We keep losing jobs where a machine builder needs a heavy robot that also travels, and has to marry one firm's arm to another's track. I want us to supply both as one unit: a six-axis arm carrying 165 kg on a 7 m floor track, which they fit into their own lines for handling, cutting and welding big parts. Plan on 120 a year. Build cost should stay under about €45,000 without the control cabinet. The builder provides that, with the 400 V servo drives in it.

The arm should reach at least 2.3 m from its first axis to the wrist centre, and work all round itself with no dead sector. Tools bolt to an ISO 9409-1-125-6-M10 flange and should repeat within half a millimetre anywhere along the track. I need at least 5 m of travel at 1.4 m/s, and running into an end at that speed mustn't wreck anything. If the power goes, everything holds its pose, and a fitter must be able to free any one joint of the arm on its own.

The halls are ordinary ones, with dust and chips about. We get a strip of floor 1.8 m wide, and the concrete can be 10 mm out of level over the length. The arm's foot should be no more than 450 mm off the floor, because a lot of the work is picked from pallets. Many of these halls have only a 2.5 t crane, so no single lift may be heavier than that.

## Design

**What the load asks for**

Masses of our own pieces are estimates: arm 1,200 kg, carriage 500 kg. With the tool, 1,865 kg travels. The hard poses are the arm stretched level, which loads J2 and J3, and the arm stretched across the track, which tips the carriage. I take the tool's weight at the flange face.

**Decisions, from the floor up**

1. **Rack drive.** A 50 mm ball screw, 6 m between fixed ends, whirls below 380 rpm. At a lead of 40 mm that is no more than 0.25 m/s, against the 1.4 asked. A helical rack has no such limit. The module 4 pinion with 24 teeth moves 320 mm a turn, so 3,000 rpm through 10:1 gives 1.6 m/s.

2. **Guides that also hold down.** Stretched across the track, the loaded arm tips the carriage with about 11.5 kNm. Over rails 960 mm apart that is a couple of 12 kN, against 9.1 kN of weight on each rail. The far side therefore lifts with about 3 kN, and plain rollers would leave their track. Two size 45 profile rails with four flanged blocks hold both ways: with the arm stretched slantwise the worst block gets about 16 kN, against a dynamic load rating of 60 or more.

3. **A welded bed, milled only where it matters.** A cast bed would need a 7 m pattern and mould. For the price, I weld sawn 200 × 160 × 10 hollow sections and mill only 12 rail seats and 7 rack seats, after stress relief. Twenty-six feet on M20 studs level it.

4. **A low carriage.** The gearbox hangs through the 40 mm deck, so the pinion runs between the beams while the motor stays in reach above. The arm's foot comes to 384 mm.

5. **A spring balancer on J2.** At full reach the joint holds about 9.2 kNm, of which the tool is 165 × 9.81 × 2.48 = 4.0. A 4.9 kNm reducer alone fails, and a drive of twice the size costs more and must hold that load all day. Three nested springs pull 27 kN on a 204 mm lever at full forward lean, which gives 5.5 kNm. With the arm upright their line passes 8 mm from the axis, so they hardly disturb it. A gas cylinder would be smaller, but its pressure needs checking in service.

6. **Wrist motors at the elbow.** J3 holds about 3.8 of its 4.2 kNm with the forearm level. Three 13 kg motors at the wrist would add 39 × 9.81 × 1.15 = 0.44 kNm and use up the rest. They sit above the elbow's axis and drive three coaxial shafts through the forearm. The price is a coupled wrist, which the controller must compensate.

7. **Aluminium castings for elbow and forearm.** A forearm tube in iron would add about 22 kg at 0.6 m, or 0.13 kNm. The elbow housing and tube are A356-T6. The tube's thinnest part, 140 outside and 116 inside, carries about 2.1 kNm on a section modulus of 142 cm³, which is 15 MPa, against a fatigue strength of about 60. Turret, lower arm and the wrist's two castings are ductile iron. The base only rides on the carriage, so it is cheaper grey iron.

8. **A J1 stop that tips.** A fixed stop 48 mm wide meeting a 42.5 mm lug at a radius of 300 mm would cost 17° of turn. A hanging lever that the lug tips to either side allows ±182°. Struck at full speed it bends and is replaced.

**Torque on each axis**

- Track: 19 Nm × 10 / 0.0509 m = 3.7 kN, or 3.4 after losses. That accelerates 1,865 kg at 1.8 m/s².
- J1: 3.9 kNm rated. Against about 2,600 kg m² at full reach it gives 1.5 rad/s².
- J2: 4.9 kNm plus 5.5 from the balancer, against 9.2 at full lean. Near 35° of lean the balancer gives only about 2.1 against 7.0, so the drive runs at its rating.
- J3: 4.2 kNm against 3.8.
- J4 and J5: 0.9 kNm each, against 165 × 9.81 × 0.28 = 0.45 plus the head's own weight.
- J6: 0.56 kNm, enough for the load's centre 0.34 m off the axis.

The reducers of J1 to J6 carry their links on their own main bearings; on J5 a ball bearing on the far side helps.

**Bought in**

- Motors in two frame sizes: three alike for J1 to J3, three alike for the wrist, and a shorter one of the large frame for the track. Each has a brake and an absolute encoder.
- Cycloidal reducers, planetary gearbox, rails and their caps, blocks and their scrapers, rack and pinion, rack brushes, mitre gears, energy chain, oil pump, buffers, stop pads and the battery box for the brakes.

**Leads that survive a full turn**

The arm's power and signals come through the chain to two connectors on the base. Nine leads lie in a slack loop under J1 and rise through a tube of 90 mm bore. Five go on up the hollow lower arm to the elbow. None enters the wrist, so tool lines run outside. Six buttons on the base's lid each open one brake.

**Making 120 a year**

- Base, turret, lower arm, balancer can, elbow, forearm and wrist: sand castings. Patterns pay at this volume and cores give closed box sections. Faces need draft, and mostly 3 mm of stock or more.
- Bed and carriage: sawn sections, flame-cut plate and folded feet, welded. The bed goes out to an 8 m gantry mill for one set-up.
- Covers, guards and brackets: laser-cut sheet, folded. Long covers come in 1.2 m panels.
- Spur gears: hobbed, case-hardened, flanks honed.
- Shafts, pins, caps and the drive cup: turned, with ground seats where bearings run.

**Putting it together**

1. Level the bed; fit rails and cap their screw holes, then racks, blocks with their scrapers, and covers.
2. Lower the carriage and screw it to the blocks. Its drive has 2 mm of play each way in its screw holes; a push screw sets the mesh from above.
3. Fit end plates, buffers and chain.
4. Build the arm upward from the base as far as the lower arm. Pin the balancer to it while it stands upright, with a jack screw holding the springs.
5. Build elbow and forearm on a bench, where the shimmed wrist slides onto the shafts' splines as a unit, and screw them to the lower arm.
6. Lift the folded arm onto the carriage; eight M20 screws and two dowels hold it.

For service, grease plugs are reached from outside, four of them under the lower arm's two hub covers, and each motor comes off on four screws. Its brake goes with it, so the arm must be propped first.

**Check against the brief**

Four changes named below are not in the model, which has the present balancer, buffers and track length: a stronger balancer waits for weighed pieces, larger buffers for their sizing, and a longer track and covered rails for the buyer's answers. The battery box for the brakes comes loose with the arm, and is not drawn either.

- 165 kg: not shown yet. With the load's centre at the flange face J2 holds 7.0 − 2.1 = 4.9 of its 4.9 kNm and J3 3.8 of 4.2, on estimated masses. With the centre further out it is missed for long holds: J2 passes its rating when the forearm is level, so such poses are for short times; J5 sets the limit at about 0.2 m. Before release, to hold a load that far out all day, the balancer's springs must give 165 × 9.81 × 0.2 = 0.32 kNm more near 35° of lean, and its springs' fatigue, rod, pins and can must be worked out again for the higher pull. J3 would then hold 3.8 + 0.32 = 4.1 of its 4.2 kNm, and J2 all of its rating, both on estimated masses, so the arm's pieces must be weighed first.
- Reach 2.3 m: met, 2.58 m at the foremost lean.
- All round: met, ±180° in control and ±182° at the stop.
- 7 m track, 5 m travel: met. Beams are 7.2 m, with 6.03 m between buffers and 5.3 m of it outside the slow end zones.
- 1.4 m/s: met as top speed, 1.6, but missed over the full 5 m. At 1.8 m/s² under full load, reaching 1.4 takes 0.54 m and stopping as much, so about 4.2 m of the run is at that speed. Question to the buyer: must all 5 m be run at 1.4 m/s? Then the track must grow by the missing 0.8 m, past the 7 m asked.
- Hitting an end: missed. At 1.4 m/s the carriage brings 1.8 kJ, the motor's rotor about 0.2, and a drive still pushing at its 8.8 kN peak 0.8 over the 90 mm of stroke, against 2.6 kJ for a pair of buffers. At 1.6 m/s it is 2.4 kJ plus the rotor's 0.3, even with the drive off. Larger buffers must go in, and the jolt on J1 with the arm stretched must be worked out. Then to be tested.
- Repeat within 0.5 mm: to be tested. It depends on the rack mesh, and the flange is expected to sag 2 to 3 mm under full load. The play of rack, gearbox and reducers has yet to be added up at the flange.
- Tool flange and 400 V: met, six M10 on a 125 mm circle, and 400 V motors throughout.
- Holding the pose: every motor has a brake; that each one holds the full load is to be tested. J2's needs 4.9 kNm / 231 = 21 Nm.
- Freeing one joint: met, by a button for each of the arm's brakes. In the coupled wrist, a quarter turn of J4 or J5 also moves the joints after it by one or two degrees. The buttons need 24 V, and fed by the cabinet alone they would be dead when the power is gone. So a 24 V battery box of 7 Ah comes with each arm; one brake takes 1 A. With the cabinet locked off and its drives discharged, it plugs into the base in place of the power cable. It has a key switch of its own, since an opened brake can let the arm drop, and it must be kept charged.
- Strip of 1.8 m: met, 1.60 m over trough bearers and foot pads.
- Floor 10 mm out: met, the feet rise 14 mm. Set the bed from the highest spot.
- Foot under 450 mm: met, 384.
- Lifts under 2.5 t: met by estimate. Bed 2.0 t, arm 1.2 t.
- Dust and chips: met in part. Joints and guide blocks are sealed, but rails and rack stay open from above and need sweeping. Question to the buyer: is sweeping acceptable, or must bellows cover them? Left open, each rail screw's hole would be a pit 20 mm wide and 5 deep, from which the blocks' seals pick up chips, so steel caps close them. A steel scraper runs 0.3 mm off the rail at the outer end of each guide block, and a brush on either end of the pinions' guard sweeps the rack; how well they clear chips is to be tested.
- €45,000: not costed; drives, castings and bed must first be priced. The stock-section bed, grey-iron base, shared motors and sand castings serve it.

design.py (build123d, millimetres) builds the pieces and their assembly, and ends with product, the parts list, where each made piece names the folder of its shop programs. Its other words: bodies: what moves as one, the first standing still; joins: how the copies of a body hold; joints: a tree, each at 0 in the pose drawn; stops: copies that meet at the end of a range; loops: pins that close a linkage; couples: gears, screws, belts and cables; followers: pushed along until they touch; springs: their two ends; cables: drawn only; order: each copy with the way it comes from, and how far; show: about six seconds of the product at work; stands: false if it is held, hung or bolted down; mounted: what a wall, door or bench holds; pushed: stays until it is moved on; slings: cloth or cord fast to two bodies; yearly: how many are made in a year; spec: the ratings, loads, sizes and flows of such a product; drives: what moves each axis; tools: tool points with their payload. Part 1 of 7:

FILE: design.py
"""Six-axis arm of 165 kg payload on a 7 m floor track. x across the track, y along it, z up; the origin lies on the floor under J1."""

from collections import namedtuple
from functools import cache
from math import acos, atan, atan2, cos, degrees, hypot, pi, radians, sin, tan

from build123d import *


# ---------------------------------------------------------------- Shop sizes
SKIM = 5  # stock on the seats that are milled in the welded, stress-relieved bed; what is left of it is their shoulder
LEAD_IN = 0.8  # chamfer on bores, spigots and shaft ends
PLAY, WIDE_PLAY = 0.02, 0.08  # on the radius of a spigot that centres a drive, and of one that only places a link
TIGHT, SHRUNK = 0.02, 0.04  # on the bore of a gear that is pressed onto its shaft, and of one that goes on hot
SLIP = 0.02  # on the bore of a pinion that slides onto its motor's shaft by hand
RUN = 0.05  # on the radius of what turns inside a bought unit
END_PLAY = 0.5  # beside an eye or a boss that swings
SEAT_RELIEF = 0.3  # under a spigot's end, so that only the flange beside it bears
EDGE_BREAK, FLAME_BREAK = 0.4, 1  # on the open edges of laser-cut plate, and of flame-cut
STOCK = 3  # on the machined faces of castings
DRAFT = 1.5
POINT = 118  # of a drill
PITCH = {3: 0.5, 4: 0.7, 5: 0.8, 6: 1, 8: 1.25, 10: 1.5, 12: 1.75, 16: 2, 20: 2.5}
CLEARANCE = {3: 3.4, 4: 4.5, 5: 5.5, 6: 6.6, 8: 9, 10: 11, 12: 13.5, 16: 17.5, 20: 22}
TAP_DRILL = {3: 2.5, 4: 3.3, 5: 4.2, 6: 5, 8: 6.8, 10: 8.5, 12: 10.2, 16: 14, 20: 17.5, 30: 28}
HEAD = {3: 5.5, 4: 7, 5: 8.5, 6: 10, 8: 13, 10: 16, 12: 18, 16: 24, 20: 30}  # ISO 4762
KEY_SIZE = {3: 2.5, 4: 3, 5: 4, 6: 5, 8: 6, 10: 8, 12: 10, 16: 14, 20: 17}
NUTS = {10: (16, 8.4), 20: (30, 18)}  # ISO 4032: across flats, height
PORT_D, PORT_PITCH, PORT_PLUG_L = 10, 1, 8  # DIN 906: the plug's thread tapers 1:16, and wedges tight in a grease port's parallel one
CORD, GROOVE_W, GROOVE_DEPTH = 3, 4, 2.5  # of every O-ring: squeezed by a sixth
SHAFT_CLIPS = {20: (19, 1.3, 1.2, 2.6), 45: (42.5, 1.85, 1.75, 4.7)}  # DIN 471: the groove's diameter and width, the ring's thickness and breadth
COUNTERBORE = {5: 10, 6: 11, 8: 15, 10: 18, 12: 20, 16: 26, 20: 36}
CONE = 20  # of the lead-in on a shaft that enters a lip seal
ZERO_HOLE = (6, 8)  # one each side of a joint: a two-pin gauge enters both only at the axis's zero

# ---------------------------------------------------------------- Bed
BED_START, BEAM_LENGTH = -705, 3600  # two lengths, butt-welded
BED_END = BED_START + 2 * BEAM_LENGTH
BEAM_W, BEAM_H, BEAM_WALL, BEAM_Z = 200, 160, 10, 36
RAIL_X = 480
BEAM_IN, BEAM_OUT = RAIL_X - BEAM_W / 2, RAIL_X + BEAM_W / 2
SEAT_W, SEAT_T, SEAT_L, SEAT_COUNT, RAIL_START = 100, 40 - SKIM, 1155, 6, -460
RAIL_L = SEAT_COUNT * SEAT_L / 2
RAIL_Z = BEAM_Z + BEAM_H + SEAT_T
RAIL_W, RAIL_H, RAIL_PITCH, RAIL_WEB = 45, 38, 105, 21  # size 45 profile rail
BLOCK_W, BLOCK_L, BLOCK_H, BLOCK_HOLES, BLOCK_Y = 120, 140, 60, (100, 80), 300  # size 45 flanged block
RAIL_CAP_T = 4.5  # over each rail screw, flush with the rail
SCRAPER_T, SCRAPER_TOP, SCRAPER_GAP, SCRAPER_SCREW = 2, 54, 0.3, (33, 30)  # on the outer end of each block
PANEL = BEAM_LENGTH / 3  # covers, guards and trough come in lengths that the brake takes
CROSS_W, CROSS_H, CROSS_WALL, CROSS_PITCH = 100, 50, 6, PANEL / 2
CAP_T, CAP_HOLES = 20, (120, 80)
END_W, END_BOTTOM, END_TOP, END_T = 1240, 25, 315, 20
EAR_X, EAR_TOP, EAR_BEVEL = 485, 500, (55, 105)  # the upright ear that carries the limit cam
FOOT_END, FOOT_W, FOOT_REACH, FOOT_T, FOOT_Z, FOOT_RISE, STUD_X = 70, 120, 95, 10, 50, 95, 635
PAD_W, PAD_L, PAD_T, ANCHOR_PITCH = 90, 240, 20, 190
BUFFER_D, BUFFER_L, BUFFER_X, BUFFER_Z = 80, 120, 380, 240  # a pair takes 2.6 kJ in 90 of stroke
# Each cam covers its inductive switch, 10 beside it, for the last 360 before the buffers; the carriage stops from full speed in 305
CAM_X, CAM_Z, CAM_SIZE = 522.5, 370, (25, 50, 545)
LIFTING_LUG, LIFTING_LUG_AT, SHACKLE_HOLE = (90, 90, 20), (1950, 96), (30, 50)  # reach, height, thickness; from the bed's middle, height
COVER_X, COVER_TOP, COVER_FOOT, SHEET = (-338, 125), 258, 30, 2
GUARD_Z, GUARD_LIP, GUARD_SCREW_Z, GUARD_PITCH = (152, 274), 34, 168, 450
CHAIN_X, CHAIN_W, CHAIN_H, CHAIN_PITCH, CHAIN_LOOP_Y, CHAIN_LINKS = -800, 220, 64, 67, -490, (46, 8, 4)  # lower run, loop, upper run
CHAIN_R = CHAIN_PITCH / 2 / sin(pi / 2 / CHAIN_LINKS[1])
TROUGH_W, TROUGH_H, TROUGH_T, TROUGH_HOLES = 236, 60, 3, 100
BEARER_W, BEARER_T, BEARER_L, BED_EARTH_X = 50, 12, 440, -630
CHAIN_Z = BEAM_Z + TROUGH_T + CHAIN_H / 2

# ---------------------------------------------------------------- Track drive and carriage
RACK_MODULE, HELIX, PINION_TEETH, FELT_TEETH = 4, 19.528, 24, 16  # 19 deg 31' 42": 320 mm a turn
RACK_STEP = pi * RACK_MODULE / cos(radians(HELIX))
PINION_R, FELT_R = (n * RACK_STEP / 2 / pi for n in (PINION_TEETH, FELT_TEETH))
RACK_SIZE, RACK_LENGTH, RACK_COUNT, RACK_START, RACK_PITCH, RACK_HOLE = 39, 1000, 7, -640, 125, 22
RACK_SEAT_W, RACK_SEAT_T, RACK_Z, RACK_DOWEL = 70, 30 - SKIM, 115, (8, 60)
DRIVE_X, DRIVE_Y = 250, -470
RACK_X = DRIVE_X + PINION_R  # its pitch line
PINION_W, PINION_HUB, GEARBOX_SHAFT, WASHER_T = 44, 33, 40, 6
FELT_W, FELT_AXLE, OIL_HOLES, OIL_HOLE_D = 38, 12, ((170, -345), (-300, -440)), 20  # to the felt pinion, to the guide blocks
SHROUD_T, SHROUD_Z, SHROUD_REACH = 3, (98, 200), (40, 145)  # round the pinions: toward the rack, along it
BRUSH_W, BRUSH_T, BRUSH_X, BRUSH_SCREWS = 28, 12, 24, [(0, -12), (0, 12)]  # on both ends of that shroud; x from the pinion's axis
DECK_X, DECK_Y, DECK_T, DECK_SKIM = 550, (-600, 380), 40, 4
DECK_SEAT = RAIL_Z + BLOCK_H  # of the guide blocks and the drive cup, milled after welding
DECK_UNDER = DECK_SEAT - DECK_SKIM
DECK = DECK_UNDER + DECK_T
RISER, RISER_T, RISER_AT = 150, 57, 292  # milled from 60 after welding
GEARBOX_D, GEARBOX_L, GEARBOX_PILOT, GEARBOX_BOLTS, GEARBOX_Z, GEARBOX_RATIO = 155, 175, 120, 140, 185, 10  # size 155 planetary gearbox
CUP_D, CUP_FLANGE, CUP_FLANGE_T, CUP_FLOOR, CUP_BOLTS = 186, 238, 20, 18, 212
STRIKER, STRIKER_BACK = (60, 35, 80), 25  # its face lies so far behind the deck's edge
STRIKER_Y = (DECK_Y[0] + STRIKER_BACK + STRIKER[1] / 2, DECK_Y[1] - STRIKER_BACK - STRIKER[1] / 2)
PUSHER, PUSHER_GAP, PUSHER_SCREW_Z = (25, 50, 35), 30, 20.5  # on the deck: its screw pushes the gearbox toward the rack
SENSOR_X, SENSOR_Y, SENSOR = 480, (-510, 290), (40, 120, 55)
PUMP_X, PUMP_Y, PUMP_Z, PUMP_W, PUMP_D = -460, -520, 490, 220, 130
DISTRIBUTOR_AT, DECK_EARTH = (-130, -530), (-520, -118)
DECK_LIFTS = [(450, 170), (-450, 170), (20, -480)]  # M20, for hoist rings
DECK_LEADS = ((-70, 14), (-48, 9), (-24, 6), (-12, 6))  # y and diameter: the track motor's two, the switches' two
LEAD_CLAMP_X, LEAD_CLAMP_Y, LEAD_CLAMP_W, LEAD_CLAMP_H = (-520, 380), (-96, 12), 16, 26
TOW_Y, TOW_W, TOW_T = -190, 100, 8
SHIELD_X, SHIELD_Y, SHIELD_W, SHIELD_H, SHIELD_SLOPE, BRACKET_T = 340, -596, 210, 180, 145, 5  # gusseted guard in front of the motor's plugs

# ---------------------------------------------------------------- Axes of the arm
FOOT = DECK + RISER_T
SHOULDER_X, SHOULDER_Z = 350, 715  # J2, from the middle of the foot
LOWER_LENGTH = 1075
FOREARM_RISE, FOREARM_LENGTH = 260, 1150  # the wrist centre, from J3
FLANGE_REACH = 280
LEAN, DROOP, WRIST_BEND = 51, 21, 69
J2_SWING, J3_SWING = (-61, 77), (-130, 80)  # from stop to stop: the lower arm from upright, the forearm from square to it
# Solid polyurethane, squeezed by three fifths by the loaded arm and its motor's rotor at full speed.
J2_PAD, J3_PAD, PAD_PLATE, PAD_SCREWS = (60, 80, 66), (40, 80, 56), 6, 40  # along the radius, along the axis, height
HOIST, HOIST_PAD = (16, 27), (44, 1)  # the arm's threads for hoist rings; width and height of their cast pads on round faces

# ---------------------------------------------------------------- Bought drives: catalogue sizes, insides
Motor = namedtuple("Motor", "name side pilot bolts bolt flange shaft shaft_length key centre stator brake length kg")  # centre: the DIN 332 thread in the shaft's end
LARGE = Motor("servo motor 400 V 5.5 kW 28 Nm, to 3600 rpm, with 24 V brake, thermal protector and absolute encoder", 180, 114.3, 200, 12, 18, 35, 79, (10, 3), (12, 28), 190, 265, 325, 30)
SMALL = Motor("servo motor 400 V 2 kW 9.5 Nm, to 3000 rpm, with 24 V brake, thermal protector and absolute encoder", 130, 110, 145, 8, 12, 22, 55, (6, 2.5), (8, 20), 150, 225, 290, 13)
SHORT = LARGE._replace(name="servo motor 400 V 4.4 kW 19 Nm, to 3000 rpm, with 24 V brake, thermal protector and absolute encoder", stator=130, brake=180, length=230, kg=21)
MOTOR_SHOULDER = (4, 8)  # on every shaft: its height, and how far it stands before the flange
PINION_CAPS = {LARGE: (24, 6, 12), SMALL: (16, 3, 10)}  # flange radius, flange, spigot: under the bolt that draws a pinion onto that shoulder

# Radii, and heights from the case's mounting face toward the output. Bolts: radius, count, size, length. Input: radius, from, to, bore.
Reducer = namedtuple("Reducer", "name ratio flange spigot rear flange_t body body_end face carrier case_bolts out_bolts input kg")
RV1 = Reducer("hollow cycloidal reducer 4900 Nm", 37.34, 260, 220, 35, 35, 230, 88, 100, 190, (245, 24, 12, 55), (130, 16, 16, 60), (92, -58, 60, 69), 150)
RV2 = Reducer("cycloidal reducer 4900 Nm", 231, 162.5, 142, 25, 45, 140, 100, 112, 122, (151, 24, 12, 65), (95, 18, 16, 60), (28, -120, 85, 0), 57)
RV3 = Reducer("cycloidal reducer 4200 Nm", 221, 147.5, 127, 26, 40, 126, 93, 105, 108, (137, 24, 12, 70), (84, 16, 16, 55), (28, -145, 80, 0), 44)
RV4 = Reducer("hollow cycloidal reducer 1000 Nm", 91, 115, 95, 20, 25, 96, 70, 80, 82, (105, 12, 10, 50), (69, 12, 10, 100), (28, -25, 55, 17), 19)
RV5 = Reducer("cycloidal reducer 1000 Nm", 91, 104, 86, 12, 22, 85, 50, 58, 72, (95, 12, 10, 35), (52, 12, 12, 25), (16, -12, 35, 0), 13)
RV6 = Reducer("cycloidal reducer 600 Nm", 81, 92, 76, 14, 20, 76, 44, 52, 64, (84, 12, 8, 30), (52, 12, 10, 25), (14, -15, 30, 0), 9)
REGISTER = 5  # how deep an output sits in its link

# ---------------------------------------------------------------- Base and turret
BASE_LOW, BASE_HIGH, BASE_H, BASE_WALL = (365, 195), (303, 145), 185, 14  # octagons: half width, half flat
SOLE, SOLE_T, SOLE_RELIEF = (368, 320), 34, 6
BASE_BOLT, BASE_DOWEL, BASE_SEAT_Z = (330, 255), 305, 30
COLLAR = ((280, 248), (270, 301))  # the two steps round the J1 reducer: radius, height
J1_SEAT, J1_WALL = 240, 40
WINDOW = [(-72, 152, 10), (72, 152, 10), (18, 82, 14), (-18, 82, 14)]
BOX_X, BOX_Y, BOX_TOP, BOX_MOUTH = -480, 150, 190, (138, 230)
BOX_FLOOR, BOX_BACK, GASKET, GASKET_SEAT = 96, -314, (152, 244, 3), 2  # floor and partition shut the connector room off from the base
LID, LID_X, LID_HOLES, SOCKET_Y = (160, 284, 4), -398, (138, 260), (-78, 78)
SOCKET, SOCKET_CUT, SOCKET_HOLES = (120, 43), (112, 35), (130, 32)  # size 24B rectangular connector
BOARD, BOARD_HOLES, BOARD_DROP = (90, 64, 1.6), (80, 54), 12
BOARD_PITCH, BOARD_INLET_Y, BOARD_BUTTON_Y, BOARD_OUTLET_Y = 12, -25, 1.5, 22  # six channels side by side
BUTTON_X, BUTTON_PITCH, BUTTON_THREAD = 57, 30, (12, 0.75)  # one release button a brake
HARNESS_D = 36  # the sleeve up the arm, 33 inside: its leads of 14, 12 and three of 10 need 31
P_CLIP_T, P_CLIP_EYE, BEND_R, LEAD_BEND_R = 2, (27, 0, 20.5), 110, 45  # the sleeve, and the loose leads, bend on three diameters or more
ENTRY, ENTRY_HOLES, ENTRY_CUT, ENTRY_PITCH = (58, 147, 17), (32, 130), (40, 112), 21.5  # size 24 cable entry frame under that floor
TRAY, TRAY_SCREWS, SLACK_R, SLACK_PITCH = (367, 175), (359, 160), 170, 15  # the floor on which J1's slack loop lies
# J1's stop: a lever hangs in a pocket of the turret, and a lug on the base tips it to one flank or the other, a little past 180 degrees.
# Struck at full speed it bends, takes 3.5 kJ and is renewed.
STOP_ANGLE, STOP_BOSS, STOP_BOSS_Z, STOP_R, STOP_TILT, J1_SWING = 45, 278, (6, 120), (289, 316), 20, 182
LEVER_W, LEVER_T, LEVER_L, LEVER_Z, LEVER_PIN = 48, 25, 218, 78, (20, 50)
STOP_COVER, STOP_COVER_Z, STOP_COVER_HOLES = (144, 100, 10), 62, (120, 50)
BASE_LUG = (312, 42.5, 260)  # radius, width, height
TURRET_Z = J1_SEAT + RV1.face  # the turret's underside, from the foot
DRUM_R, DRUM_H, DRUM_CROWN, GEAR_ROOF, TURRET_PAD = 280, 122, 138, 108, 145
J1_MODULE, J1_TEETH, J1_MOTOR_ANGLE, J1_GEAR_W, J1_GEAR_WEB, J1_GEAR_BOLTS = 3, (22, 110), 257, 34, 14, 80
TUBE_D, TUBE_BORE, TUBE_FLANGE, TUBE_BOLTS, TUBE_L, SEAL_D = 100, 90, 136, 120, 272, 125
SUMP_R, SUMP_DEPTH, SUMP_DRAIN_R = 100, 4, 85  # under the J1 reducer
CHEEK_Z, CHEEK_R, CHEEK_Y, WEB_Y, WELL_R, J2_MOTOR_Y, J2_SEAT = SHOULDER_Z - TURRET_Z, 182, -200, -165, 148, -130, 5
WEB = [(88, 60, 0), (88, 415, 25), (300, 415, 0), (478, 258, 0), (372, 160, 40), (342, 72, 15), (265, 22, 0), (200, 22, 0)]
WEB_POCKET = [(110, 100, 12), (110, 392, 12), (300, 392, 12), (420, 232, 12), (350, 172, 50), (320, 88, 20), (256, 48, 12), (200, 48, 12)]
WEB_WALL, WEB_RECESS, WEB_EYE, WEB_EYE_D = 16, 5, (138, 320), (56, 40)  # the web is a closed box, with two core holes in its far wall
TRUNNION_X, TRUNNION_Z, BALANCER_Y, FORK_GAP, FORK_T, FORK_DRAFT = -370, 355, 92, 298, 45, 1.1
FORK = [(-172, 438, 15), (-492, 438, 72), (-280, 92, 30), (-70, 92, 10), (-70, 134, 8), (-172, 136, 12)]
FORK_RIBS = [(-256, 292), (-236, 172)]
# Under the shoulder a ledge carries a post, and the post J2's two stop pads (radius, y)
LEDGE, LEDGE_ROOT, LEDGE_Y = [(334, 194), (312, 125), (432, 125), (472, 172), (446, 216), (389, 198)], [(440, 232), (340, 220)], (-90, 108, 202)
LEDGE_ROOM, LEDGE_WALL = [(346, 147), (421, 147), (445, 175), (435, 189), (392, 175), (355, 173)], 22  # the web's core runs on into it
J2_PADS_AT, TURRET_LIFTS = ((198, 158), (202, 158)), (-300, -112)  # the hoist rings: x on the fork, y on the shoulder

# ---------------------------------------------------------------- Balancer
CRANK = 205  # the rod's pin, behind J2
CAN_R, CAN_WALL, CAN_REAR, CAN_FRONT, CAN_NOSE, CAN_END, CAN_BOSS = 130, 10, -190, 315, 385, 24, 144
CAN_BOLTS, CAN_SCREWS, CAN_FLANGE, CAN_FLANGE_T, CAN_CAP_T = 128, 16, 138, 32, 24  # they hold the springs in if the rod lets go
BUSH_WALL, NOSE_BUSH, TRUNNION_BUSH = 3, 80, 18
BUSH_PLAY = 0.05  # on the radius of the rod, before chrome, and of the trunnions: their bushes close by 0.07 as they are pressed in
ROD_D, ROD_LENGTH, EYE_D, EYE_W, EYE_REACH = 40, 535, 73, 19, 110  # rod end to ISO 12240-4, size 30
PIN_D, PIN_DEPTH, BALL_D, BALL_W = 30, 24, 41, 22
PISTON_R, PISTON_RIM, PISTON_T, PISTON_BOSS, ROD_THREAD = 115, 10, 22, 30, (30, 2, 36)  # size, pitch, length
Coil = namedtuple("Coil", "wire outer coils free hand")
# Three nested, shot-peened springs, 5 apart, each centred on a step of its own at both ends: 9 kN with the lower arm upright, 27 kN at full lean
COILS = OUTER_COIL, INNER_COIL, CORE_COIL = Coil(22, 228, 7.5, 580, "right"), Coil(18, 174, 9.25, 545, "left"), Coil(14, 128, 11.5, 480, "right")
SPRING_STEP = 8
TRUNNION_FLANGE, TRUNNION_FLANGE_T, TRUNNION_D, TRUNNION_BOLTS, JOURNAL = 88, 12, 40, 64, 17

# ---------------------------------------------------------------- Lower arm: x along it, z along J2 and J3
ARM_NEAR, ARM_FAR, ARM_WALL, ARM_EDGE = 172, 322, 13, 22
ARM_PARTING, ARM_HUBS, ARM_FLANK = 198, (168, 146), 3000  # the flanks are arcs that touch both hubs
ARM_MOUTHS, ARM_FLOORS = (116, 102), (40, 35)  # the wells over the two bolt circles
ARM_EYES, ARM_EYE_D = (300, 740), 46  # core print holes
LUG_R, STOP_LUG, HORN_Y = 29, (212, 234, -8, 69), 120  # the horn on the near side: radii, from, to; its end is J2's forward stop
ARM_STOP_Y, FOLD_LUG, EAR = 78, (172, 220, 110), (154, 218, 40)  # J3's two stops on the near side: from and to the elbow's axis, width
EAR_ROOT, EAR_FLARE = 110, 3 / 8  # where the ear grows out of the hub, and how it widens toward it
EAR_ROOT_Z, EAR_FILLET, EAR_GUSSET = (162, 210), 20, 78  # its root along the axis; a gusset of 45 degrees backs it on the far side
HUB_COVER_T, GROMMET_D = 4, 60

# ---------------------------------------------------------------- Elbow and forearm: x along the forearm, from J3
BARREL_R, BARREL_NEAR, J3_SEAT = 152, -100, 60
# A saddle as wide as the gear case carries it, and a neck joins the saddle to the barrel. The saddle's two radial faces bear J3's stop pads.
SADDLE_R, SADDLE_ANGLES, J3_PAD_AT = (172, 220, 243), (6, 35), (196, 118)  # the pads: radius, y
SADDLE_STEP, SADDLE_ROOT_R = 20, 10  # behind the neck the saddle's upper face steps down, on a fillet, to its pad
NECK_FLANK, NECK_Y, THROAT_R = [(324, 146, 14), (282, 104, 50), (262, 45, 40)], (-92, 54), 15
SADDLE_POCKET = [(190, 46), (238, 50), (262, 114), (246, 114), (222, 86), (190, 76)]
NECK_POCKET, NECK_WALL = [(148, -40), (216, 28), (216, 84), (172, 92), (148, 112), (98, 116), (152, 50)], 22
CASE = [(0, 163, 0), (-122, 160, 24), (-168, 112, 24), (-168, -112, 24), (0, -116, 0), (100, -82, 40), (158, -10, 24), (158, 134, 20), (90, 161, 40)]  # y, z from J4's axis
CASE_REAR, CASE_SLOPE, CASE_INSIDE, CASE_FRONT, CASE_WALL, PLATE_T = 215, 304, 312, 335, 19, 20
PLATE_SCREWS = [(12, 152), (-150, 116), (-158, 30), (-158, -78), (-28, -105), (60, -85), (124, -36), (148, 30), (60, 151)]
PLATE_DOWELS, DOWEL = [(-159, -12), (149, 90)], (8, 20)  # they set the centre distances of the J4 and J5 pairs, and stand clear of the motors' O-rings
DIAMOND_LAND, DIAMOND_PLAY = 1.5, 0.05  # the second pin of each pair bears on two lands, and takes 0.13 either way along the line to the first
DIAMOND_SHANK, DIAMOND_COLLAR, DIAMOND_HEAD, COLLAR_RECESS = 10, (10, 2), 5, (11, 2.2)  # its collar is caught between the two pieces
RETAINER, RETAINER_BOLTS, END_CAP = (37, 66, 3), 54, (35, 7)  # before and behind the J6 shaft's bearing
THRUST_BORE, THRUST_D, THRUST_GAP = 20.5, 42, 1  # a bronze ring between the J6 and J5 wheels keeps the J5 shaft from backing out of its bearing
WRIST_MODULE, WRIST_TEETH, WRIST_MOTOR_ANGLES = 2, (45, 60), (36, 120, 204)  # J4, J5, J6
GEAR_W, GEAR_X = 16, (281, 263, 227)  # the three planes of teeth
DRIVER_ENDS = (190, 128)  # of the shanks of the J5 and J6 driving mitre gears, behind the wrist centre
SPLINE_MODULE, SPLINES, SPLINE_NECK = 1, ((28, 28), (18, 21)), 10  # teeth and length: the J5 and J6 shafts slide into those shanks
SHAFT_X = ((289, 880), *((rear, FOREARM_LENGTH - end + length) for rear, end, (_, length) in zip((252, 200), DRIVER_ENDS, SPLINES)))  # their ends
SHAFTS = ((40, 32), (30, 22), (20, 0))  # J4, J5, J6: outside at the wheel, and bore
SHAFT_SEAL, J4_BODY_END = (45, 62, 7), 815  # bore, outside, width: one at each end of the tube runs on the J4 shaft's thicker middle
KEY_W, KEY_H, KEY_L, KEY_DEPTH = 6, 4, 20, 2.5  # DIN 6885-3
TUBE_ROOT, TUBE_R, TUBE_WALL, TUBE_MOUTH, ROOT_BOLTS, ROOT_SCREWS, ROOT_PILOT = 108, 70, 12, 117, 79, 16, 60
TUBE_STATIONS, TUBE_STEP = (430, 746, 775, 855), 6  # end of the cone, start and end of the flare, J4's seat; the step at the cone's end, and the flare's rim
BULKHEAD = (745, 759)  # keeps the J4 reducer's grease out of the tube
JUNCTION, JUNCTION_AT = (100, 150, 42), (268, 12)

# ---------------------------------------------------------------- Wrist: from the wrist centre; the head's z runs from the flange toward it
WRIST_REAR = TUBE_STATIONS[3] + RV4.face - FOREARM_LENGTH
WRIST_FLANGE, WRIST_FLANGE_T, WRIST_NECK, WRIST_BARREL, WRIST_ROOM = 97, 20, 50, 78, 60
J5_SEAT, CHEEK_IN, CHEEK_WALL, CHEEK_OUT, WRIST_COVER_T = 62, -94, 12, -128, 10
CHEEK_RADII, CHEEK_RIM, CHEEK_DROP = (116, 82), 14, 150
DISH_R, DISH_DEPTH, SPOKE_W, COVER_STEP = (28, 80), 5, 22, (110, 3)  # the wrist cover's three pockets, and where and how far its lower end steps back
BEVEL_MODULE, BEVEL_TEETH, BEVEL_FACE = 2.5, (30, 20), (12, 10)  # J5, J6
CROSS_MODULE, CROSS_TEETH, CROSS_D, CROSS_ENDS, CROSS_BEARINGS = 2.5, (35, 25), 20, (20, 126), (43, 82)
IDLER_TEETH, CHEEK_GEAR_W, IDLER_SPIGOT = 30, 18, (16, 4)  # an idler between two small gears keeps their teeth at 10 m/s
IDLER_PIN_END = 3  # beyond its bearing, which a circlip on the pin and one in the idler hold against their shoulders
NECK_BOSS, BEVEL_HUBS = (46.5, -52), (50, 39)  # the hubs' ends: J5 follower, J6
# The two driving mitre gears run in a cartridge in the neck, each on a spread pair of bearings
DRIVER_BACKS, DRIVER_BEARINGS, DRIVER_BEARING, NEEDLES = (47, 29.5), (52, 172), 32, (25, 32, 16)  # behind the wrist centre; HK 2516
CARTRIDGE_D, CARTRIDGE_BORE, CARTRIDGE_FLANGE, CARTRIDGE_FLANGE_T, CARTRIDGE_BOLTS, CARTRIDGE_SHIM_T = 80, 63, 108, 6, 94, 2
CHEEK_SEAL, CHEEK_HUB_R, CHEEK_RING = (85, 105, 10), 60, 49  # the gear cheek's lip seal on J5, and its O-ring on the head
HEAD_R, HEAD_TOP, HEAD_SHOULDER, J6_SEAT, HEAD_ROOM = 100, 108, 142, 208, 70
HEAD_BOLTS, HEAD_DOWEL, HEAD_DOWEL_DEPTHS = [(x, z) for x in (-40, 40) for z in (136, 178)], [(-44, 157), (44, 157)], (13, 10)
DRIVE_CHEEK_T, DRIVE_CHEEK_RADII = 25, (98, 72)
FLANGE_D, FLANGE_BOLTS, FLANGE_PILOT = 160, 125, 80  # ISO 9409-1-125-6-M10

# Ball bearings: bore, outside, width
BEARINGS = {6004: (20, 42, 12), 6905: (25, 42, 9), 6808: (40, 52, 7), 6008: (40, 68, 15), 6909: (45, 68, 12), 6816: (80, 100, 10)}
CLIP_T, CLIP_B, CLIP_GROOVE_D, CLIP_GROOVE_W = 1.75, 4.1, 44.5, 1.85  # DIN 472, 42: one takes the upper cross shaft's thrust, one keeps the idler


# ================================================================ Features
X, Y, Z = Vector(1, 0, 0), Vector(0, 1, 0), Vector(0, 0, 1)
CUT = Mode.SUBTRACT


def facing(origin, normal, x_dir=None):
    """The plane through origin that looks along normal."""
    return Plane(origin, x_dir or (Y if abs(Vector(normal).X) > 0.99 else X), normal)


def flipped(plane):
    return Plane(plane.origin, plane.x_dir, -plane.z_dir)


def polar(r, angle):
    return r * cos(radians(angle)), r * sin(radians(angle))


def ring(r, count, start=None):
    """Points on a bolt circle, half a step off the x axis unless start says otherwise."""
    return [polar(r, (180 / count if start is None else start) + 360 * k / count) for k in range(count)]


def corners(w, h, x=0, y=0):
    return [(x + i * w / 2, y + j * h / 2) for i, j in ((1, 1), (-1, 1), (-1, -1), (1, -1))]


def moved_to(x, y, points):
    return [(x + u, y + v) for u, v in points]


def row(count, pitch, middle=0):
    return [middle + pitch * (k - (count - 1) / 2) for k in range(count)]


def on(plane, points, height=0):
    return [plane.location * Pos(x, y, height) for x, y in points]


def outline(points, radius=0):
    """A face from corners (x, y) or (x, y, corner radius)."""
    spots, stops = [Vector(*p[:2]) for p in points], []
    for k, p in enumerate(spots):
        r = points[k][2] if len(points[k]) > 2 else radius
        u, v = (spots[k - 1] - p).normalized(), (spots[(k + 1) % len(spots)] - p).normalized()
        half = acos(max(-1, u.dot(v))) / 2
        stops.append([p + u * (r / tan(half)), p + (u + v).normalized() * (r / sin(half) - r), p + v * (r / tan(half))] if r else [p])
    edges = []
    for here, ahead in zip(stops, stops[1:] + stops[:1]):
        edges += [Edge.make_three_point_arc(*here)] if len(here) > 1 else []
        edges.append(Edge.make_line(here[-1], ahead[0]))
    return upward(edges)


def upward(edges):
    """The face inside the edges, looking along +z."""
    face = Face(Wire(edges))
    return face if face.normal_at().Z > 0 else Face(Wire([e.reversed() for e in edges[::-1]]))


def disc(r, x=0, y=0):
    return Face(Wire.make_circle(r, Plane((x, y, 0))))


def hexagon(flats):
    return outline(ring(flats / 3**0.5, 6, 0))


def teardrop(r0, r1, distance):
    """Two circles and their tangents: r0 at the origin, r1 along +x."""
    a = degrees(acos((r0 - r1) / distance))
    p, q = Vector(*polar(r0, a)), Vector(*polar(r1, a)) + X * distance
    p2, q2 = Vector(p.X, -p.Y), Vector(q.X, -q.Y)
    return upward([Edge.make_three_point_arc(p, (-r0, 0), p2), Edge.make_line(p2, q2),
                   Edge.make_three_point_arc(q2, (distance + r1, 0), q), Edge.make_line(q, p)])


def slab(face, low, high, at=Plane.XY, taper=0, mode=Mode.ADD):
    """Extrudes a face from one height over the plane to another, narrowing by taper."""
    sketch = face.moved(at.offset(low).location)
    extrude(sketch if high > low else -sketch, abs(high - low), taper=taper, mode=mode)


def block(x, y, z, radius=0, mode=Mode.ADD):
    slab(outline([(x[0], y[0]), (x[1], y[0]), (x[1], y[1]), (x[0], y[1])], radius), *z, mode=mode)


def turned(profile, at=Plane.XY, mode=Mode.ADD):
    """Revolves corners (r, z) or (r, z, radius) about the plane's normal."""
    revolve(outline(profile).moved(Plane(at.origin, at.x_dir, -at.y_dir).location), Axis(at.origin, at.z_dir), mode=mode)


def o_ring_groove(r, face):
    """In a face that looks along +z."""
    turned(sleeve(r - GROOVE_W / 2, r + GROOVE_W / 2, face - GROOVE_DEPTH, face), mode=CUT)


def rod(r, z0, z1, at=Plane.XY, mode=Mode.ADD):
    slab(disc(r), z0, z1, at, mode=mode)


def sleeve(r0, r1, z0, z1):
    return [(r0, z0), (r1, z0), (r1, z1), (r0, z1)]


def broken(profile, size=LEAD_IN):
    """The anticlockwise profile with a chamfer on each square outside corner."""
    out = []
    for k, p in enumerate(profile):
        u, v = Vector(*profile[k - 1]) - Vector(*p), Vector(*profile[(k + 1) % len(profile)]) - Vector(*p)
        square = p[0] > 0 and abs(u.dot(v)) < 1e-6 and v.cross(u).Z > 0 and min(u.length, v.length) > 2.2 * size
        out += [(p[0] + w.X * size / w.length, p[1] + w.Y * size / w.length) for w in (u, v)] if square else [p]
    return out


def break_edges(plate, size=EDGE_BREAK):
    """Round the top and the bottom of a plate."""
    chamfer([e for k in (0, -1) for e in plate.faces().sort_by(Axis.Z)[k].outer_wire().edges()], size)


# Holes. Each place is a mouth, with z pointing out of the metal; depth is that of the full diameter.
Holes = namedtuple("Holes", "places d depth thread thread_depth pitch counterbore countersink ream", defaults=(0, 0, 0, 0, 0, False))


def drilled(places, d, depth):
    return Holes(places, d, depth)


def clear(places, size, depth, counterbore=0, countersunk=False):
    return Holes(places, CLEARANCE[size], depth + 1, counterbore=counterbore and (COUNTERBORE[size], counterbore),
                 countersink=countersunk and round(2.24 * size + 0.4, 1))


def tapped(places, size, depth, pitch=0):
    pitch = pitch or PITCH[size]
    return Holes(places, TAP_DRILL[size], depth + 2 * pitch, size, depth, pitch)


def tapped_through(places, size, depth):
    return tapped(places, size, depth + 2.5 * PITCH[size])


def ports(places, wall):
    """Tapped through a wall for taper plugs."""
    return tapped_through(places, PORT_D, wall)._replace(d=PORT_D - PORT_PITCH, pitch=PORT_PITCH)


def reamed(places, d, depth):
    return Holes(places, d, depth, ream=True)


def pin_holes(places, depth):
    """Reamed for a round dowel, and for a diamond pin with a recess for its collar."""
    return [reamed(places[:1], DOWEL[0], depth), reamed(places[1:], DOWEL[0], depth)._replace(counterbore=COLLAR_RECESS)]


def hoist_hole(start, up, along, draft=DRAFT):
    """Square to a cast face that looks up, and falls by its draft along the way from the parting."""
    return tapped([facing(Vector(start) + along - up * along.length * tan(radians(draft)), up + along.normalized() * tan(radians(draft)), up.cross(along)).location], *HOIST)


def zero_hole(frame, r, angle, z):
    """A mastering hole in a round face about the plane's normal."""
    return reamed([frame.location * Rot(0, 0, angle) * Pos(r, 0, z) * Rot(0, 90, 0)], *ZERO_HOLE)


def grease_port(frame, r, angle, z, wall):
    return ports(zero_hole(frame, r, angle, z).places, wall)


def drill(*patterns):
    for h in patterns:
        r = h.d / 2
        side = [(h.thread / 2, 0), (h.thread / 2, -h.thread_depth), (r, -h.thread_depth)] if h.thread else [(r, 0)]
        if h.counterbore:
            side = [(h.counterbore[0] / 2, 0), (h.counterbore[0] / 2, -h.counterbore[1]), (side[0][0], -h.counterbore[1]), *side[1:]]
        if h.countersink:
            side = [(h.countersink / 2, 0), (r, r - h.countersink / 2)]
        section = outline([(0, 0), *side, (r, -h.depth), (0, -h.depth - r / tan(radians(POINT / 2)))])
        tool = Solid.revolve(section.moved(Plane.XZ.location), 360, Axis.Z)
        add([tool.moved(p) for p in h.places], mode=CUT)


# Milled features, with heights over their plane. clear: the radius inside which nothing is left to cut.
Round = namedtuple("Round", "name plane r top floor clear fit", defaults=(0, False))
Boss = namedtuple("Boss", "name plane r top floor outside")
Flat = namedtuple("Flat", "name plane x y top floor")


def machine(*cuts):
    for c in cuts:
        if isinstance(c, Flat):
            slab(outline([(c.x[0], c.y[0]), (c.x[1], c.y[0]), (c.x[1], c.y[1]), (c.x[0], c.y[1])], 10), c.floor, c.top, c.plane, mode=CUT)
        elif isinstance(c, Boss):
            turned([(c.r, c.floor), (c.outside, c.floor), (c.outside, c.top), (c.r - LEAD_IN, c.top), (c.r, c.top - LEAD_IN)], c.plane, CUT)
        else:
            mouth = [(c.r, c.top - LEAD_IN), (c.r + LEAD_IN, c.top)] if c.fit else [(c.r, c.top)]
            turned([(0, c.floor), (c.r, c.floor), *mouth, (0, c.top)], c.plane, CUT)


def reducer_seat(rv, plane, outside, top=STOCK):
    """Face and bore for a reducer's case."""
    return [Round("reducer face", plane, outside, top, 0, rv.spigot - 2 * STOCK),
            Round("reducer bore", plane, rv.spigot, 0, -rv.rear - 1, rv.spigot - 2 * STOCK, True)]


def reducer_register(rv, plane, outside, bore, top=STOCK):
    """Lip and recess for a reducer's output; the plane lies on the output's face and looks at the reducer."""
    return [Round("lip", plane, outside, REGISTER + top, REGISTER, bore), Round("output register", plane, rv.carrier, REGISTER, 0, bore, True)]


MOTOR_WALL = 32  # behind the J2 and J3 reducers


def motor_bore(seat):
    """Bored from the reducer's side, in the set-up that bores the reducer's seat, so that the two run true."""
    return Round("motor bore", flipped(seat), LARGE.pilot / 2, MOTOR_WALL, -1, 48, True)


def motor_lead_in(seat):
    return Round("motor bore", seat, LARGE.pilot / 2, 0, -2 * LEAD_IN, LARGE.pilot / 2, True)


def spot_faces(places, size, depth):
    return [Round("spot face", Plane(p), COUNTERBORE[size] / 2, 0, -depth) for p in places]


def case_holes(rv, plane):
    r, count, size, length = rv.case_bolts
    return tapped(on(plane, ring(r, count)), size, length - rv.flange_t + 2 * PITCH[size])


def output_holes(rv, plane, wall, counterbore=0):
    r, count, size, _ = rv.out_bolts
    return clear(on(plane, ring(r, count), wall), size, wall, counterbore)


def motor_holes(motor, plane):
    return tapped(on(plane, ring(motor.bolts / 2, 4)), motor.bolt, 21)


# Folded sheet: the middle line of its section in x and z, its thickness, inside radius and length along y.
Fold = namedtuple("Fold", "line t r length")


def folded(fold):
    line, sides = [Vector(*p) for p in fold.line], ([], [])
    ways = [(b - a).normalized() for a, b in zip(line, line[1:])]
    for p, u, v in zip(line, ways[:1] + ways, ways + ways[-1:]):
        normal, turn = Z.cross(u + v) / (1 + u.dot(v)), u.cross(v).Z
        for side, sign in zip(sides, (1, -1)):
            q = p + normal * (sign * fold.t / 2)
            side.append((q.X, q.Y, 0 if abs(turn) < 1e-6 else fold.r + fold.t * (turn * sign < 0)))
    slab(outline(sides[0] + sides[1][::-1]), -fold.length / 2, fold.length / 2, Plane.XZ)


# Gears: 20 degrees, a tooth on +x.
def backlash(module):
    return round(0.05 * module, 2)


def flank(module, teeth, helix=0):
    """Radius and half angle of a tooth at its root, and at the foot, middle and tip of its involute."""
    across = module / cos(radians(helix))
    r, pressure = across * teeth / 2, atan(tan(radians(20)) / cos(radians(helix)))
    base, root, involute = r * cos(pressure), r - 1.25 * module, lambda a: tan(a) - a
    half = lambda at: degrees((pi * across / 2 - backlash(module)) / (2 * r) + involute(pressure) - involute(acos(base / max(at, base))))
    foot = max(base, root + 0.2 * module)
    return [(at, half(at)) for at in (root, foot, foot + 0.42 * (r + module - foot), r + module)]


def gear_outline(module, teeth, helix=0):
    side, edges = flank(module, teeth, helix), []
    for k in range(teeth):
        a = 360 * k / teeth
        up, down = [polar(r, a - h) for r, h in side], [polar(r, a + h) for r, h in side[::-1]]
        edges += [Edge.make_line(*up[:2]), Edge.make_three_point_arc(*up[1:]), Edge.make_three_point_arc(up[3], polar(side[3][0], a), down[0])]
        edges += [Edge.make_three_point_arc(*down[:3]), Edge.make_line(*down[2:])]
        edges.append(Edge.make_three_point_arc(down[3], polar(side[0][0], a + 180 / teeth), polar(side[0][0], a + 360 / teeth - side[0][1])))
    return upward(edges)


# A gear: its turned blank, its teeth from z0 to z1, its keyway (width, reach from the axis) and its holes.
Gear = namedtuple("Gear", "blank module teeth z0 z1 keyway holes helix", defaults=(None, (), 0))


def tip(module, teeth, helix=0):
    return module * (teeth / cos(radians(helix)) / 2 + 1)


def twisted(face, z0, z1, radius, helix):
    """A right-handed helical prism whose section at z = 0 is the face."""
    rate = degrees(tan(radians(helix)) / radius)
    return Solid.extrude_linear_with_rotation(face.moved(Pos(0, 0, z0) * Rot(0, 0, rate * z0)), (0, 0, z0), (0, 0, z1 - z0), rate * (z1 - z0))


def keyway(width, reach, z0, z1):
    block((0, reach), (-width / 2, width / 2), (z0, z1), mode=CUT)


def cut_gear(g):
    """The blank, with its tooth band replaced by teeth."""
    outer, root = tip(g.module, g.teeth, g.helix), tip(g.module, g.teeth, g.helix) - 2.25 * g.module
    turned([(min(r, root - 0.5), z) for r, z in g.blank])
    band = gear_outline(g.module, g.teeth, g.helix)
    band = Face(band.outer_wire(), [Wire.make_circle(root - 1)])
    if g.helix:
        add(twisted(band, g.z0, g.z1, outer - g.module, g.helix))
    else:
        slab(band, g.z0, g.z1)
    if g.keyway:
        keyway(*g.keyway, min(z for _, z in g.blank), max(z for _, z in g.blank))
    drill(*g.holes)


def clip_groove(size, z, way):
    """For a circlip that bears on a face at that height, and lies to that side of it."""
    groove, width, _, _ = SHAFT_CLIPS[size]
    turned(sleeve(groove / 2, size / 2 + 1, *sorted((z, z + way * width))), mode=CUT)


def set_screw_hole(size, hub, bore, z):
    return tapped_through([facing((0, hub, z), Y).location], size, hub - bore)


def key_seat(r, z0, z1):
    """A milled keyway on the +x side of a shaft, between the centres of its round ends."""
    slab(teardrop(KEY_W / 2, KEY_W / 2, z1 - z0), r - KEY_DEPTH, r + 1, Plane((0, 0, z0), Z, X), mode=CUT)


def mitre_teeth(teeth, face, hub):
    """A mitre gear whose apex is the origin; hub closes its profile from the heel to the toe."""
    r, c = BEVEL_MODULE * teeth / 2, cos(pi / 4)
    toe, side = 1 - face * c / r, flank(BEVEL_MODULE, teeth / c)
    heel = lambda h, across=0: Vector(r + h * c, across, r - h * c)
    side = [(side[0][0] - 1.5, side[0][1]), *side[1:]]
    points = [heel(at * cos(radians(a)) - r / c, way * (at * sin(radians(a)) - 0.04)) for way, part in ((-1, side), (1, side[::-1])) for at, a in part]
    tooth = Solid.make_loft([Wire.make_polygon([p * f for p in points]) for f in (1, toe)], True)
    root, back = heel(-1.25 * BEVEL_MODULE), heel(-2.4 * BEVEL_MODULE)
    turned([(root.X * (toe - 0.003), root.Z * (toe - 0.003)), (root.X * 1.003, root.Z * 1.003), (back.X * 1.003, back.Z * 1.003), *hub,
            (hub[-1][0], root.Z * (toe - 0.003))])
    add([tooth.moved(Rot(0, 0, 360 * k / teeth)) for k in range(teeth)])


def meshed(driver, driver_teeth, place, teeth, point):
    """The place, turned about its z until its teeth lie between the driver's at that pitch point."""
    seen = [(frame.inverse() * Pos(point)).position for frame in (driver, place)]
    angles = [degrees(atan2(p.Y, p.X)) for p in seen]
    ways = [Plane(frame * Rot(0, 0, a)).y_dir for frame, a in zip((driver, place), angles)]
    same = 1 if ways[0].dot(ways[1]) > 0 else -1
    return place * Rot(0, 0, angles[1] + (0.5 - same * angles[0] * driver_teeth / 360) % 1 * 360 / teeth)


# ================================================================ Castings
# Each has a casting (its outside, with stock), a room (what the cores leave), milled features and holes.
FAR = facing((0, 0, 0), Y)  # sketches on it read x and -z
NEAR = Plane.XZ  # sketches on it read x and z; heights run toward -y


def from_parting(face, near, far, taper=DRAFT):
    """A shape in x and z that narrows both ways from the parting at y = 0."""
    for end in (near, far):
        if end:
            slab(face, 0, -end, NEAR, taper)


def beside(r, angle, across):
    """The point at r along a radius, moved across it toward greater angles."""
    return tuple(a + b for a, b in zip(polar(r, angle), polar(across, angle + 90)))


def stop_seat(angle, across, way, at):
    """Where a stop pad stands on a drafted face that lies beside a radius in x and z; way is +1 if it looks toward greater angles."""
    (r, y), slope = at, tan(radians(DRAFT))
    (x, z), (u, w), (a, b) = beside(r, angle, across - way * y * slope), polar(way, angle + 90), polar(1, angle)
    return Plane((x, y, z), (a, 0, b), (u, slope, w)).location


J2_GAP, J3_GAP = (pad[2] - ARM_PARTING * tan(radians(DRAFT)) for pad in (J2_PAD, J3_PAD))  # between the two faces of a stop, each at its parting
EAR_GAP = J3_GAP - SADDLE_STEP
PAD_HOLES_Y = [(0, y) for y in row(2, PAD_SCREWS)]


def pad_threads(seats):
    return tapped([seat * Pos(x, y) for seat in seats for x, y in PAD_HOLES_Y], 8, 16)


def octagon(half, flat, radius):
    return outline([(half, flat), (flat, half), (-flat, half), (-half, flat), (-half, -flat), (-flat, -half), (flat, -half), (half, -flat)], radius)


def octagon_at(z, wall=0):
    """The base's sloping walls at a height."""
    half, flat = (a + (b - a) * z / BASE_H for a, b in zip(BASE_LOW, BASE_HIGH))
    return octagon(half - 1.06 * wall, flat - 0.5 * wall, 24 - wall).moved(Pos(0, 0, z))


# ---- Base
BASE_TOP, BASE_UNDER = Plane.XY.offset(J1_SEAT), facing((0, 0, 0), -Z)
BASE_BOLTS = [(i * a, j * b) for i, j in corners(2, 2) for a, b in (BASE_BOLT, BASE_BOLT[::-1])]
BASE_DOWELS = [(BASE_DOWEL, BASE_DOWEL), (-BASE_DOWEL, -BASE_DOWEL)]
ENTRY_SEAT = facing((LID_X, 0, BOX_FLOOR - STOCK), -Z)
BASE_CUTS = [
    *(Flat("foot", BASE_UNDER, sorted((i * 205, i * 375)), sorted((j * 205, j * 375)), STOCK, 0) for i, j in corners(2, 2)),
    Round("bolt face", facing((0, 0, J1_SEAT - J1_WALL), -Z), RV1.out_bolts[0] + 30, STOCK, 0, RV1.out_bolts[0] - 26),
    *reducer_register(RV1, BASE_TOP, RV1.carrier + 22, SEAL_D / 2 - 12),
    Round("sump", BASE_TOP, SUMP_R, 0, -SUMP_DEPTH, SEAL_D / 2 - 12),
    Round("seal bore", BASE_TOP, SEAL_D / 2, -SUMP_DEPTH, -SUMP_DEPTH - 12, SEAL_D / 2 - 12, True),
    *spot_faces(on(Plane.XY, BASE_BOLTS, SOLE_T), 20, SOLE_T - BASE_SEAT_Z),
    Flat("lid face", Plane.XY.offset(BOX_TOP), (BOX_X - 4, LID_X + LID[0] / 2 + 10), (-BOX_Y - 6, BOX_Y + 6), STOCK, 0),
    Flat("entry frame seat", ENTRY_SEAT, row(2, ENTRY[0] + 16), row(2, ENTRY[1] + 16), STOCK - 1, 0),
]
GASKET_OUTLINE = outline(corners(*GASKET[:2], LID_X), 12)
BASE_DRAINS = drilled(on(Plane.XY, ring(RV1.carrier + 44, 4), COLLAR[0][1] - 22), 9, 30)
BASE_EARTH = tapped_through([facing((BOX_X - 4 + 64 * tan(radians(DRAFT)), 0, SOLE_RELIEF + 64), (-1, 0, tan(radians(DRAFT))), -Y).location], 8, BASE_WALL)
BASE_FIXING, J1_OUTPUT = clear(on(Plane.XY, BASE_BOLTS, BASE_SEAT_Z), 20, BASE_SEAT_Z), output_holes(RV1, flipped(BASE_TOP), J1_WALL)
SUMP_DRAIN = ports([facing((*polar(SUMP_DRAIN_R, 45), J1_SEAT - J1_WALL - STOCK + 20), -Z).location], 20)  # reached through a window
TRAY_UNDER, TRAY_SPOTS = facing((0, 0, SOLE_RELIEF), -Z), corners(*(2 * a for a in TRAY_SCREWS)) + corners(*(2 * a for a in TRAY_SCREWS[::-1]))
BASE_HOLES = [
    SUMP_DRAIN, tapped(on(ENTRY_SEAT, corners(*ENTRY_HOLES)), 5, 10), tapped(on(TRAY_UNDER, TRAY_SPOTS), 6, 12), zero_hole(Plane.XY, COLLAR[1][0] + 0.6, 90, COLLAR[1][1] - 12),
    BASE_FIXING, J1_OUTPUT, reamed(on(BASE_UNDER, [(x, -y) for x, y in BASE_DOWELS]), 16, SOLE_T + 1),
    tapped(on(Plane.XY, corners(*LID_HOLES, LID_X), BOX_TOP), 6, 14), BASE_EARTH,
]

@cache
def base_casting():
    (low_r, low_z), (high_r, high_z) = COLLAR
    with BuildPart() as p:
        loft([octagon_at(SOLE_RELIEF), octagon_at(BASE_H)], ruled=True)
        fillet(p.faces().sort_by(Axis.Z)[-1].edges(), 8)
        slab(octagon(*SOLE, 20), SOLE_RELIEF, SOLE_T, taper=3)
        for turn in range(0, 360, 90):
            slab(outline([(364, 212), (364, 316), (316, 364), (212, 364), (212, 338), (338, 212)], 6).moved(Rot(0, 0, turn)), SOLE_RELIEF, -STOCK, taper=5)
        slab(outline([(BOX_X - 4, -BOX_Y - 4), (-280, -BOX_Y - 4), (-280, BOX_Y + 4), (BOX_X - 4, BOX_Y + 4)], 18), SOLE_RELIEF, BASE_H - 2, taper=DRAFT)
        slab(outline(corners(LID[0] + 2, LID[1] + 6, LID_X + 2), 12), BASE_H - 2, BOX_TOP + STOCK, taper=3)
        turned([(0, BASE_H - 5), (low_r + 8, BASE_H - 5), (low_r + 8, BASE_H), (low_r + 2, BASE_H + 8), (low_r, low_z, 4), (high_r + 2, low_z + 3, 3),
                (high_r, high_z, 3), (high_r - 11, high_z, 3),
                (high_r - 14, low_z - 22, 10), (RV1.carrier + 19, low_z - 22, 8), (RV1.carrier + 17, J1_SEAT + REGISTER + STOCK),
                (RV1.carrier - STOCK, J1_SEAT + REGISTER + STOCK),
                (RV1.carrier - STOCK - 1, J1_SEAT + STOCK), (0, J1_SEAT + STOCK)])
        (reach, width, top), foot = BASE_LUG, BASE_H - 5
        grown = (top - foot) * tan(radians(DRAFT))
        lug = outline([(high_r - 6, -width / 2 - grown), (reach + grown, -width / 2 - grown, 5), (reach + grown, width / 2 + grown, 5), (high_r - 6, width / 2 + grown)])
        slab(lug.moved(Rot(0, 0, STOP_ANGLE + 180)), foot, top, taper=DRAFT)
    return p.part


def box_inside(back):
    return outline([(BOX_X + 10, 12 - BOX_Y), (back, 12 - BOX_Y), (back, BOX_Y - 12), (BOX_X + 10, BOX_Y - 12)], 12)


@cache
def base_room():
    roof, under = BASE_H - BASE_WALL, J1_SEAT - J1_WALL - STOCK
    with BuildPart() as p:
        loft([octagon_at(SOLE_RELIEF, BASE_WALL), octagon_at(roof, BASE_WALL)], ruled=True)
        turned([(0, roof - 5), (COLLAR[0][0] - 10, roof - 5), (COLLAR[0][0] - 14, under + 3, 10), (RV1.out_bolts[0] + 34, under + 3),
                (RV1.out_bolts[0] + 24, under), (RV1.out_bolts[0] - 22, under),
                (RV1.out_bolts[0] - 34, under + 20, 8), (TUBE_D / 2 + 5, under + 20), (TUBE_D / 2 + 5, J1_SEAT + STOCK), (0, J1_SEAT + STOCK)])
        block((BOX_X, BOX_BACK + BASE_WALL), row(2, 2 * BOX_Y + 4), (BOX_FLOOR, BASE_H), mode=CUT)
        slab(box_inside(-260), SOLE_RELIEF, BOX_FLOOR, taper=DRAFT)
        slab(outline(corners(ENTRY[0] + 8, ENTRY[1] + 8, LID_X), 8), BOX_FLOOR, ENTRY_SEAT.origin.Z - STOCK + 1, mode=CUT)
        slab(outline(corners(*ENTRY_CUT, LID_X), 6), BOX_FLOOR - 2 * STOCK, roof - 2)
        slab(offset(box_inside(BOX_BACK + 2), -2, mode=Mode.PRIVATE).face(), BOX_FLOOR + BASE_WALL, roof - 1, taper=DRAFT)
        slab(outline(corners(*BOX_MOUTH, LID_X), 12), roof - 2, BOX_TOP + STOCK)
        for turn in range(45, 360, 90):
            slab(outline(WINDOW), 290, 380, Plane((0, 0, 0), Vector(*polar(1, turn + 90)), Vector(*polar(1, turn))))
    return p.part


def make_base():
    with BuildPart() as p:
        add(base_casting())
        add(base_room(), mode=CUT)
        machine(*BASE_CUTS)
        slab(GASKET_OUTLINE, BOX_TOP - GASKET_SEAT, BOX_TOP, mode=CUT)
        drill(BASE_DRAINS, *BASE_HOLES)
    return p.part


# ---- Turret
J1_CENTRES = J1_MODULE * sum(J1_TEETH) / 2
TURRET_UNDER, TURRET_TOP = facing((0, 0, 0), -Z), Plane.XY.offset(TURRET_PAD)
J1_MOTOR_SEAT = Plane((*polar(J1_CENTRES, J1_MOTOR_ANGLE), TURRET_PAD))
J2_CASE_SEAT, J2_MOTOR_SEAT = facing((SHOULDER_X, J2_SEAT, CHEEK_Z), Y), facing((SHOULDER_X, J2_MOTOR_Y, CHEEK_Z), -Y)
FORK_Y = (BALANCER_Y - FORK_GAP / 2, BALANCER_Y + FORK_GAP / 2)
TRUNNION_SEATS = [facing((TRUNNION_X, y + way * (FORK_T + 2), TRUNNION_Z), Y * way) for y, way in zip(FORK_Y, (-1, 1))]
NIPPLE_SEAT = facing((35, -292, 96), -Y)
PIN_AT = (SHOULDER_X - CRANK * cos(radians(LEAN)), CHEEK_Z - CRANK * sin(radians(LEAN)))
TURRET_CUTS = [
    *reducer_seat(RV1, TURRET_UNDER, DRUM_R + 2, 2 * STOCK),
    Flat("motor pad", TURRET_TOP, (-146, 74), (-300, 86), 8, 0),
    Round("motor bore", J1_MOTOR_SEAT, LARGE.pilot / 2, 0, -6, 50, True),
    Round("tube bore", TURRET_TOP, TUBE_D / 2, 0, -24, 44, True),
    *reducer_seat(RV2, J2_CASE_SEAT, RV2.flange + 4),
    Round("motor face", J2_MOTOR_SEAT, 124, STOCK, 0, 48),
    motor_bore(J2_MOTOR_SEAT), motor_lead_in(J2_MOTOR_SEAT),
    *(c for seat in TRUNNION_SEATS for c in (Round("trunnion face", seat, 52, STOCK, 0),
                                             Round("trunnion bore", seat, TRUNNION_D / 2, 0, -FORK_T - 3, 0, True))),
]
GREASE_PORTS = [(-20, 190), (130, 145), (195, 45), (-165, -131)]
TURRET_PORTS = ports(on(Plane.XY, GREASE_PORTS, DRUM_CROWN), 28)
FORK_HOLES = drilled([facing((x, y + way * (FORK_T + 8), z), Y * way).location for x, z in FORK_RIBS for y, way in zip(FORK_Y, (-1, 1))], 9, FORK_T + 12)
